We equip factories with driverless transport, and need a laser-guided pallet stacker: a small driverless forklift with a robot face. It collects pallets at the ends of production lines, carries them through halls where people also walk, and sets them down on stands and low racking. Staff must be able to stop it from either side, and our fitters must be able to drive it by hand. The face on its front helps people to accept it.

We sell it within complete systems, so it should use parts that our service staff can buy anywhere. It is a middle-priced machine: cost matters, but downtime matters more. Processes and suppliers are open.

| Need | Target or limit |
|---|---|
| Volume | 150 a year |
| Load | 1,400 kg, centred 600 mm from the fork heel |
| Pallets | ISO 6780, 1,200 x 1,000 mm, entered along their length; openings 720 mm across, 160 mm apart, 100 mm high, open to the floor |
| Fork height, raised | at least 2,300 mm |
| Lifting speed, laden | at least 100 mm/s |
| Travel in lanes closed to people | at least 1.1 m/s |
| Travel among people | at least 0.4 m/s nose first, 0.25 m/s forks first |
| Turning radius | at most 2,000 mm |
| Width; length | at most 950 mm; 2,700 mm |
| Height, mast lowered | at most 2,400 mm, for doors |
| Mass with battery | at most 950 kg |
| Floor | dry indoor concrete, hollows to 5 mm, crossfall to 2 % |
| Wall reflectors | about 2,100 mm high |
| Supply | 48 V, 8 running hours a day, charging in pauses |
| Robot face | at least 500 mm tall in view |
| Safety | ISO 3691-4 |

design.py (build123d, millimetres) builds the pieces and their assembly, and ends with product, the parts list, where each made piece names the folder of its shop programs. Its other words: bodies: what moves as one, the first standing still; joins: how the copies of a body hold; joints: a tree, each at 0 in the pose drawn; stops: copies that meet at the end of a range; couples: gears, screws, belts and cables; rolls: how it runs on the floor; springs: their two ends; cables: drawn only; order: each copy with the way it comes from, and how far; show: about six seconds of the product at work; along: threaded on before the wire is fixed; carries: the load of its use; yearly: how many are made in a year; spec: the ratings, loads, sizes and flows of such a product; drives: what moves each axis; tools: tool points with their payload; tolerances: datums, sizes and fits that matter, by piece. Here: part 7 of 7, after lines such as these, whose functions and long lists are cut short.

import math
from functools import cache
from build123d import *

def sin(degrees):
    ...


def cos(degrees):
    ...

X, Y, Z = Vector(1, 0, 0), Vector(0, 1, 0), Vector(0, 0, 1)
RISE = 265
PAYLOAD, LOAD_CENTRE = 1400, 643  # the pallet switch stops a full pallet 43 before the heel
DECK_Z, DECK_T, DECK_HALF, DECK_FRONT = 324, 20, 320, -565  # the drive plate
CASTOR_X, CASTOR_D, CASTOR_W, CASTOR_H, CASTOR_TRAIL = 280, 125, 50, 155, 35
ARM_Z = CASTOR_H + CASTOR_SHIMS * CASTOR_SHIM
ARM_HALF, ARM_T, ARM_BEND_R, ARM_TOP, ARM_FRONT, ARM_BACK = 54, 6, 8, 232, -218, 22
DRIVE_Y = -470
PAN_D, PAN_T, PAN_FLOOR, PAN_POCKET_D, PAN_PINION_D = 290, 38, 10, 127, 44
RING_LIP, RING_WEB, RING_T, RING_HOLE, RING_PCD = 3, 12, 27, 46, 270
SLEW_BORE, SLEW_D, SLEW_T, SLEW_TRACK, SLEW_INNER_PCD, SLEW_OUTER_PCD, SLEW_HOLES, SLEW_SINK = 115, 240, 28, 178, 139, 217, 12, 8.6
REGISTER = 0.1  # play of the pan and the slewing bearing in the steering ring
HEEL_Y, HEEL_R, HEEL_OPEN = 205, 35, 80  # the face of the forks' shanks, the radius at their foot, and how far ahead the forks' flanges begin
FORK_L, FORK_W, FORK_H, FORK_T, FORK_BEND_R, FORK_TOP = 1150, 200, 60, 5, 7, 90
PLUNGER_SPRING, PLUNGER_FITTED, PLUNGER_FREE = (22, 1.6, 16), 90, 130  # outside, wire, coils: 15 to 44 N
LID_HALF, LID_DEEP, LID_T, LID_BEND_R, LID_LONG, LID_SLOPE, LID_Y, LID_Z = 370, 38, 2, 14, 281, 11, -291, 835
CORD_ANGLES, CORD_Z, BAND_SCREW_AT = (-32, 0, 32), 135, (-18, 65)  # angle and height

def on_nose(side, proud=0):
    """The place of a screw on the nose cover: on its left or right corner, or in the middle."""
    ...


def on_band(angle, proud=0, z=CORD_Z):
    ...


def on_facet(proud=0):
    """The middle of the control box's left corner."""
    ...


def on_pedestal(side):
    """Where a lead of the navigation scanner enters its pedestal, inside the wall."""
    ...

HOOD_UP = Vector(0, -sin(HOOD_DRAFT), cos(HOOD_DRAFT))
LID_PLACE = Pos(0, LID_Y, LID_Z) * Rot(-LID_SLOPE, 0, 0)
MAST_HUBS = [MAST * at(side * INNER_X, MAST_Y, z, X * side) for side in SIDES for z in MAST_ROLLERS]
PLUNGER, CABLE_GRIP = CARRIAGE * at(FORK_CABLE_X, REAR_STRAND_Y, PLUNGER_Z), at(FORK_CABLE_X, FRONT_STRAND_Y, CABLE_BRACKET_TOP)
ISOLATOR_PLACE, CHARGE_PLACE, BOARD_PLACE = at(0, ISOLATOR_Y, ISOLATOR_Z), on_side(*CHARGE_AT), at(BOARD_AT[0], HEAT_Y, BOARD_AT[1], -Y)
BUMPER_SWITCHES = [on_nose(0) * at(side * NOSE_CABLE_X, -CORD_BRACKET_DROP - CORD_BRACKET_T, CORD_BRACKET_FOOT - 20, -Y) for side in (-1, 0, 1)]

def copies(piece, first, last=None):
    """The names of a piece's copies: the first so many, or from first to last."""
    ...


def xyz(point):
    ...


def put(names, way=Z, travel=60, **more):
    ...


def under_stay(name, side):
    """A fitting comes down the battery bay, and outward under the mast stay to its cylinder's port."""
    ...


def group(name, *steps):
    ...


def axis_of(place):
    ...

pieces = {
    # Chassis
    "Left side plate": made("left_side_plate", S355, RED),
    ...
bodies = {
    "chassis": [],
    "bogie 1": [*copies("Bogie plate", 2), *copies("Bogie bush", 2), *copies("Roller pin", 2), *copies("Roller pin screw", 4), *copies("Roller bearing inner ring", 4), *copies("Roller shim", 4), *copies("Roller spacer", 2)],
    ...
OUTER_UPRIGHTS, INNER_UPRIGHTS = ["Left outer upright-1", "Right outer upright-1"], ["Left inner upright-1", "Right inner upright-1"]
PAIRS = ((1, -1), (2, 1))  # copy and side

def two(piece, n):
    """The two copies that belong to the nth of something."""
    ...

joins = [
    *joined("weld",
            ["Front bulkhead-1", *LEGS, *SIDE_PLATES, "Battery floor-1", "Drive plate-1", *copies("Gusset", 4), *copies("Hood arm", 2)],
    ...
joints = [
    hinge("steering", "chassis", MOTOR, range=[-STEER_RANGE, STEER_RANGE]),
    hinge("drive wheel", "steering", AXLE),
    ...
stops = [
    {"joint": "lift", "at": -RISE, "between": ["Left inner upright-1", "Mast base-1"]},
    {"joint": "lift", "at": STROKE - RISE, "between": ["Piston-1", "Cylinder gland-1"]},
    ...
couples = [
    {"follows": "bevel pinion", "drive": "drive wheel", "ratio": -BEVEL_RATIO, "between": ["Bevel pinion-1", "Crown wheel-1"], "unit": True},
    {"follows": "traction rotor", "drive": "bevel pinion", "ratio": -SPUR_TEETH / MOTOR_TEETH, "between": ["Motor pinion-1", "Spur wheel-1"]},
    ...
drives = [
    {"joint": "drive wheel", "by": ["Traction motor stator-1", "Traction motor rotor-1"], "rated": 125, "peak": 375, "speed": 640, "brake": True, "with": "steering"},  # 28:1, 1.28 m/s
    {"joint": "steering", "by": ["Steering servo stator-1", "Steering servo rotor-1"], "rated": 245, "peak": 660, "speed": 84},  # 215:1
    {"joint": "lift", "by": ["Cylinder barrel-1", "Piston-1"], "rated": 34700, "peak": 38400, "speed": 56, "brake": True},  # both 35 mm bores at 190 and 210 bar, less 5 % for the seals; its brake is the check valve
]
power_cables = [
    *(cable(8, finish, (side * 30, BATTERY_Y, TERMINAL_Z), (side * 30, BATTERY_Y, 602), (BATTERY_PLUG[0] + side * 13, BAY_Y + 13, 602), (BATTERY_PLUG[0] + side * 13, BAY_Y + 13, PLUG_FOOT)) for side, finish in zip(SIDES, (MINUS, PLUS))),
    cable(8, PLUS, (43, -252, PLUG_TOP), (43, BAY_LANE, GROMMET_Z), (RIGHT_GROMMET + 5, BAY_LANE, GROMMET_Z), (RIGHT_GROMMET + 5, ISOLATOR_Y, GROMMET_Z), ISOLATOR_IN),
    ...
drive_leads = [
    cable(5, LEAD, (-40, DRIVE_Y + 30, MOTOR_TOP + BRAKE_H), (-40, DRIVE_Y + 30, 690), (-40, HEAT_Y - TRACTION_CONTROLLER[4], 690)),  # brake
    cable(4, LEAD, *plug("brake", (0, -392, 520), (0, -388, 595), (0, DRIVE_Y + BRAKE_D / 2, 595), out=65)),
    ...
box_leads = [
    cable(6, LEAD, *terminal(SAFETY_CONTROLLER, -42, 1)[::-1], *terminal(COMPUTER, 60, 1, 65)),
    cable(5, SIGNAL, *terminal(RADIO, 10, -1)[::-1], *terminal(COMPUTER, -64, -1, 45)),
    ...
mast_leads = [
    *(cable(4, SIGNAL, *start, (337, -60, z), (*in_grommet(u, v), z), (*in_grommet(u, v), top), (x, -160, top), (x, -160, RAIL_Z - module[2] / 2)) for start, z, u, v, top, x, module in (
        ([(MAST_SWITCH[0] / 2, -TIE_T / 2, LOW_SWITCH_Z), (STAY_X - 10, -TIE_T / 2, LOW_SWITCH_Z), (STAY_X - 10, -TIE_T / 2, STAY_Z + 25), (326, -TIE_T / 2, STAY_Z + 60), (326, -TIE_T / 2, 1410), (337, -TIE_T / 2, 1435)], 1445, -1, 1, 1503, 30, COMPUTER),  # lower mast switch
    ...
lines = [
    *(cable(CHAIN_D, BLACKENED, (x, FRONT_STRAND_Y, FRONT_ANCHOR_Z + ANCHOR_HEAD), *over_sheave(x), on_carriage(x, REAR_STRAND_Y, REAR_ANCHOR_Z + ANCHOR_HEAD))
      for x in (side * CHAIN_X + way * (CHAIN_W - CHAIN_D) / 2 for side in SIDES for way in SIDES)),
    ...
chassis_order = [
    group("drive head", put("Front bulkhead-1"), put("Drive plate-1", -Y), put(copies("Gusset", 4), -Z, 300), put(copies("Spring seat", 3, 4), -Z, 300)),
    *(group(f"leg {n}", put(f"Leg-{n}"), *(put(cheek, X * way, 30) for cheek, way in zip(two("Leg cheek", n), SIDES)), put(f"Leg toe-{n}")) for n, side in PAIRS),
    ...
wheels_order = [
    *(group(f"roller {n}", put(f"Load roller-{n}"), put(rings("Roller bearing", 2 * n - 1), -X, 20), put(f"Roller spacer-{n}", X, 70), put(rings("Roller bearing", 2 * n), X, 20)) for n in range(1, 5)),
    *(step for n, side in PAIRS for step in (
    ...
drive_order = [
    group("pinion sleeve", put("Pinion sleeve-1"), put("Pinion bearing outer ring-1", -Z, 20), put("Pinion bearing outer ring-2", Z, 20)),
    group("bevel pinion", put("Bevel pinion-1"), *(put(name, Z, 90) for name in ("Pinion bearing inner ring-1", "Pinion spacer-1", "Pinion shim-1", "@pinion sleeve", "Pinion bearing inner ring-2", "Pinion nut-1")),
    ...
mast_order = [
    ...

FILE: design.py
    group("inner mast", put("Inner tie-1"), *(put(INNER_UPRIGHTS[n - 1], X * side) for n, side in PAIRS), put("Mast cap-1"), put(copies("Sheave hanger", 4), Y, 100),
          *(put([f"Mast roller hub-{k}", f"Mast roller-{k}"], axis_of(hub), 20) for k, hub in enumerate(MAST_HUBS, 1)),
          put(["@sheave 1", "@sheave 2"], Y, 110), *(put(f"Sheave pin-{n}", X * -side, 70) for n, side in PAIRS), *(put(f"Sheave circlip-{n}", X * side, 10) for n, side in PAIRS),
          put("Cable pulley-1", -X, 30), put("Pulley screw-1", -X, 50),
          put("Wire ear-1", X, 20), put(copies("Wire ear screw", 2), X), put("Wire eye-1", -Z, 20), put("@carriage", -Z, 800)),
    put("@inner mast", Z, 1600), put(copies("Rod cushion", 2), Z, 10), put(copies("Rod screw", 2)), put(copies("Anchor block", 2), Y, 130), put(copies("Anchor block screw", 8), Y, 130),
    *(group(f"anchor {n}", put(f"Chain anchor-{n}"), put(f"Upper anchor nut-{n}", -Z, 110)) for n in range(1, 5)),
    put([f"@anchor {n}" for n in range(1, 5)], Z, 110),
    *(step for nut in ("Lower anchor nut", "Anchor lock nut") for step in ({"put": two(nut, 1), "path": [[0, 0, -50], [0, 200, 0]]}, put(two(nut, 2), -Z, 250))),
    put(two("Anchor cross pin", 1), Y, 130), {"put": two("Anchor cross pin", 2), "path": [[0, -25, 0], [0, 0, -250]]},
    group("cable bracket", put("Cable bracket-1"), put("Bracket grommet-1", -Y, 20), put("Bracket gland-1", Z, 20), put("Bracket gland nut-1", -Z, 10)), put("@cable bracket", Y, 130), put(copies("Cable bracket screw", 2), Y, 130),
    put("Height encoder-1", Y, 100), put(copies("Height encoder screw", 2), X, 110),
]

power_order = [
    put([*copies("Wall grommet", 4), "Edge trim-1"], -Y, 20), put(copies("Cable tie", 3), in_place="tied"),
    group("heat plate", put("Heat plate-1"), put(["Traction controller-1", "Steering controller-1", "Converter-1", "Horn-1", "Main fuse-1", "Control fuse-1", "Steering fuse-1", "Precharge relay-1", "Main contactor-1", "Pump contactor-1"], -Y),
          put(copies("Unit screw", 20), -Y, 90), put(copies("Board standoff", 6), -Y, 90), put("Output board-1", -Y, 80), put(copies("Board screw", 6), -Y, 80), put("Board cover-1", -Y, 80), put(copies("Board cover screw", 4), -Y, 80)),
    {"put": ["@heat plate"], "path": [[0, -3, 0], [65, 0, 0], [0, 0, 450]]}, put(copies("Heat plate screw", 4), -Y, 100),
    group("power pack", put("Power pack-1"), put("Port adaptor-1", Y, 20)), put("@power pack", -Y, 450), put(copies("Power pack screw", 2), Y, 40),
    put("Hose tee-1", Y, 30), put("Hose end-1", -X, 20), *(under_stay(f"Hose end-{n + 1}", side) for n, side in PAIRS), {"put": ["Hose elbow-1"], "path": [[20, 0, 0], [0, 60, 0], [-130, 0, 0], [0, 0, 400]]}, put("Battery plug-1", Y, 30), put(copies("Battery plug screw", 2), Y, 40),
    put("Charging socket-1", axis_of(CHARGE_PLACE)), put(copies("Charging socket screw", 4), axis_of(CHARGE_PLACE), 20),
    group("isolator", put("Isolator bar-1"), put("Isolator-1", -Z), put(copies("Isolator screw", 2)), put("Isolator collar-1"), put("Isolator knob-1", Z, 20)),
    put("@isolator", Z, 120), put(copies("Isolator bar screw", 2)),
]

guard_order = [
    group("guard", put("Mast guard-1"), put(["Face panel-1", "Conduit gland-2"], -Y, 20), put("Conduit gland nut-2", Y, 20)),
    put("@guard", -Y, 30), put(copies("Guard washer", 6), -Y, 20), put(copies("Guard screw", 6), -Y, 40), put("Pendant holster-1", -Y, 30), put(copies("Holster screw", 2), -Y), put("Pendant-1", -Y, 70),
]

box_order = [
    group("rail", put("Mounting rail-1"), put(["Vehicle computer-1", "Safety controller-1", "Radio-1"], X, 400)),
    group("navigation scanner", put("Pedestal-1"), *(put(f"Pedestal grommet-{n}", axis_of(on_pedestal(side)), 20) for n, side in PAIRS), put(["Navigation scanner base-1", "Navigation scanner body-1", "Navigation scanner window-1"], Z, 20), put(copies("Navigation scanner screw", 4), -Z, 220)),
    group("side box lid", put("Side box lid-1"), put(["Release button-1", "Enable switch-1", "Emergency stop legend-2"], -Y), put(["Emergency stop button-2", "Emergency stop head-2"], -Y), put(copies("Panel nut", 8, 10), Y)),
    group("left cover", put("Left box cover-1"), put(["Turn lamp-1", "Emergency stop legend-1"], -X), put(["Emergency stop button-1", "Emergency stop head-1"], -X), put(["Panel nut-5", "Panel nut-7"], X),
          put(["Battery gauge-1", "Battery gauge glass-1"], axis_of(on_facet())), put("Battery gauge clamp-1", -axis_of(on_facet())), put("Cam lock-1", -Y, 30), put("Cam lock nut-1", Y, 30), put("Cam lock tongue-1", Y, 30)),
    group("right cover", put("Right box cover-1"), put("Turn lamp-2", X), put("Panel nut-6", -X), put("Cam lock-2", -Y, 30), put("Cam lock nut-2", Y, 30), put("Cam lock tongue-2", Y, 30)),
    group("control box", put("Box floor-1"), put(["Box back-1", "Box panel-1"]), put("Station post-1", -Z), put("Box roof-1"), put([*copies("Box grommet", 3), "Blind grommet-1"], -Z, 20), put(["Box grommet-4", "Post grommet-1", "Conduit gland-1"], Z, 20),
          put(["Pendant gland-1", "Conduit gland nut-1"], -Z, 20), put("Pendant gland nut-1", Z, 20),
          {"put": ["@rail"], "path": [[0, -40, 0], [-620, 0, 0]]}, put(copies("Rail screw", 3), -Y, 150),
          put(["Touchscreen-1", "Touchscreen glass-1"], -Y), put("Touchscreen clamp-1", Y), put(copies("Legend holder", 4), -Y, 20), put(["Start button-1", "Halt button-1", "Reset button-1", "Mode switch-1", "Service socket-1"], -Y),
          put([*copies("Panel nut", 4), "Socket nut-1"], Y), put(["Beacon-1", *copies("Aerial", 2)]), put(["Panel nut-11", *copies("Aerial nut", 2), "Sounder-1"], -Z, 30), put("Panel nut-12", Z, 30),
          put("@navigation scanner", Z, 20), put(copies("Pedestal screw", 6), Z, 30),
          put("Side box-1", -Y, 30), put(copies("Side box screw", 2), -Y, 70), put("Side box grommet-1", -Y, 70), put("Station strap-1", -X, 20), put(copies("Strap screw", 4), -X, 20), put(copies("Strap nut", 2), X, 10), put("@side box lid", -Y)),
    put(copies("Box spacer", 4), -Y, 30), put("@control box", -Y), put(copies("Box washer", 4), -Y, 300), put(copies("Box screw", 4), -Y, 300),
    {"put": ["@left cover"], "path": [[-45, 0, 0], [-200, -200, 0]]}, {"put": ["@right cover"], "path": [[45, 0, 0], [200, -200, 0]]},
    *(put(two("Box cover screw", n), X * side, 20) for n, side in PAIRS),
]

cover_order = [
    put("Cradle pad-1", Z, 20), put("Scanner cradle-1", -Y, 150), put(copies("Cradle screw", 2), Z, 180),
    put(["Safety scanner-1", "Safety scanner window-1", "Safety scanner display-1", *copies("Safety scanner clamp", 2)], -Y, 160), *(put(two("Scanner screw", n), X * side, 20) for n, side in PAIRS),
    group("nose cover", put("Nose cover-1"), put(copies("Hood buffer", 2), Z, 20), put(copies("Buffer washer", 2), -Z, 20), put(copies("Buffer screw", 2), -Z, 20)),
    put("@nose cover", -Y, 270), *(put(f"{piece}-{n}", axis_of(on_nose(side)), 30) for n, side in PAIRS for piece in ("Nose washer", "Nose screw")),
    group("cord bracket", put("Cord bracket-1"), put(copies("Bumper switch", 3), axis_of(BUMPER_SWITCHES[0]), 30), put(copies("Bumper switch screw", 6), -axis_of(BUMPER_SWITCHES[0]))),
    put("@cord bracket", -Y, 30), put(["Cord bracket screw-1", *copies("Cord lug screw", 2)], axis_of(on_nose(0)), 70),
    group("bumper", put("Bumper band-1"), *(step for n, angle in enumerate(CORD_ANGLES, 1) for step in (*(put(f"{piece}-{n}", axis_of(on_band(angle)), 20) for piece in ("Cord washer", "Cord screw")), put(f"Cord eye-{n}", -axis_of(on_band(angle)), 20))),
          *(put(name, axis_of(on_band(BAND_SCREW_AT[0])) * way, 20) for name, way in (("Band washer-1", 1), ("Band screw-1", 1), ("Band washer-2", -1), ("Band nut-1", -1)))),
    put("@bumper", -Y, 400), *(step for n, side in PAIRS for step in (put(f"Clamp strip-{n}", X * side, 20), put(copies("Strip screw", 3 * n - 2, 3 * n), X * side, 20))),
]

# What comes off for service goes on last: hood, battery and lid. No lead is tied to the hood. The battery is lifted from the left, by a workshop crane whose boom passes under the control box.
closing_order = [
    group("hood", put("Hood-1"), put(["Left reflector-1", "Right reflector-1"], -Y, 100), put("Isolator bezel-1", HOOD_UP, 30)),
    {"put": ["@hood"], "path": [[0, 0, 170], [0, -600, 0]]}, put(copies("Hood washer", 2), HOOD_UP, 20), put(copies("Hood screw", 2), HOOD_UP, 30),
    {"put": ["Battery-1"], "path": [[0, 0, 700], [-800, 0, 0]]}, put(copies("Battery screw", 4), Z, 750),
    put("Battery lid-1", Vector(0, -cos(25), sin(25)), 300, turn={"at": xyz((LID_PLACE * Pos(0, LID_LONG, -LID_T)).position), "axis": xyz(X), "angle": -20}), *(put(f"Lid screw-{n}", X * side, 40) for n, side in PAIRS),
]

product = {
    "name": "Forklift AGV, a laser-guided pallet stacker",
    "yearly": 150,
    "pieces": pieces,
    "bodies": bodies,
    "joins": joins,
    "joints": joints,
    "stops": stops,
    "couples": couples,
    "springs": [*({"copy": f"Castor spring-{n}", "from": [f"castor arm {n}", [side * CASTOR_X, DRIVE_Y, ARM_Z + ARM_T]], "to": ["chassis", [side * CASTOR_X, DRIVE_Y, DECK_Z]]} for n, side in PAIRS),
                {"copy": "Plunger spring-1", "from": ["cable plunger", xyz(PLUNGER.position)], "to": ["carriage", xyz(PLUNGER.position + Z * PLUNGER_FITTED)]}],
    "rolls": {"along": xyz(-Y), "driven_by": "drive wheel",
              "wheels": [["drive wheel", "Drive tyre-1"], *([f"load roller {n}", f"Load roller-{n}"] for n in range(1, 5)), *([f"castor wheel {n}", f"Castor wheel-{n}"] for n, side in PAIRS)]},
    "drives": drives,
    "tools": [{"on": "Fork-1", "at": [0, HEEL_Y + LOAD_CENTRE, FORK_TOP + 2 * RISE], "payload_kg": PAYLOAD}],
    "carries": [{"on": copies("Fork", 2), "newtons": round(9.81 * PAYLOAD)}],
    "cables": [*power_cables, *drive_leads, *box_leads, *mast_leads, *lines],
    "order": [*chassis_order, *wheels_order, *drive_order, *mast_order, *power_order, *guard_order, *cover_order, *box_order, *closing_order],
    "show": [
        {"move": {"drive wheel": -250}, "seconds": 1.2},
        {"move": {"lift": 450}, "seconds": 1.5},
        {"move": {"drive wheel": 250}, "seconds": 1.3},
        {"move": {"lift": 50 - RISE}, "seconds": 1.2},
        {"move": {"steering": 70}, "seconds": 0.8},
        {"move": {"steering": 0, "lift": 0}, "seconds": 0.8},
    ],
    "tolerances": {
        "Gear pan": {"general": "ISO 2768-mK", "features": [{"at": [-(PAN_D - REGISTER) / 2, 0, -2], "size": "h8"}]},
        "Steering ring": {"general": "ISO 2768-mK", "features": [{"at": [PAN_D / 2, 0, -RING_LIP / 2], "size": "H8"}, {"at": [(SLEW_D + REGISTER) / 2, 0, RING_T - 5], "size": "H8"}]},
        "together": [["Gear case", "Gear pan"]],  # the mill reams these dowel holes piece by piece, and a reamer only cleans them up through both
    },
    "spec": {"grams": 740000,
             "volts": 48, "run_hours": 8, "loads": [{"in": f"Cylinder barrel-{n}", "bar": 210} for n, side in PAIRS]},
}
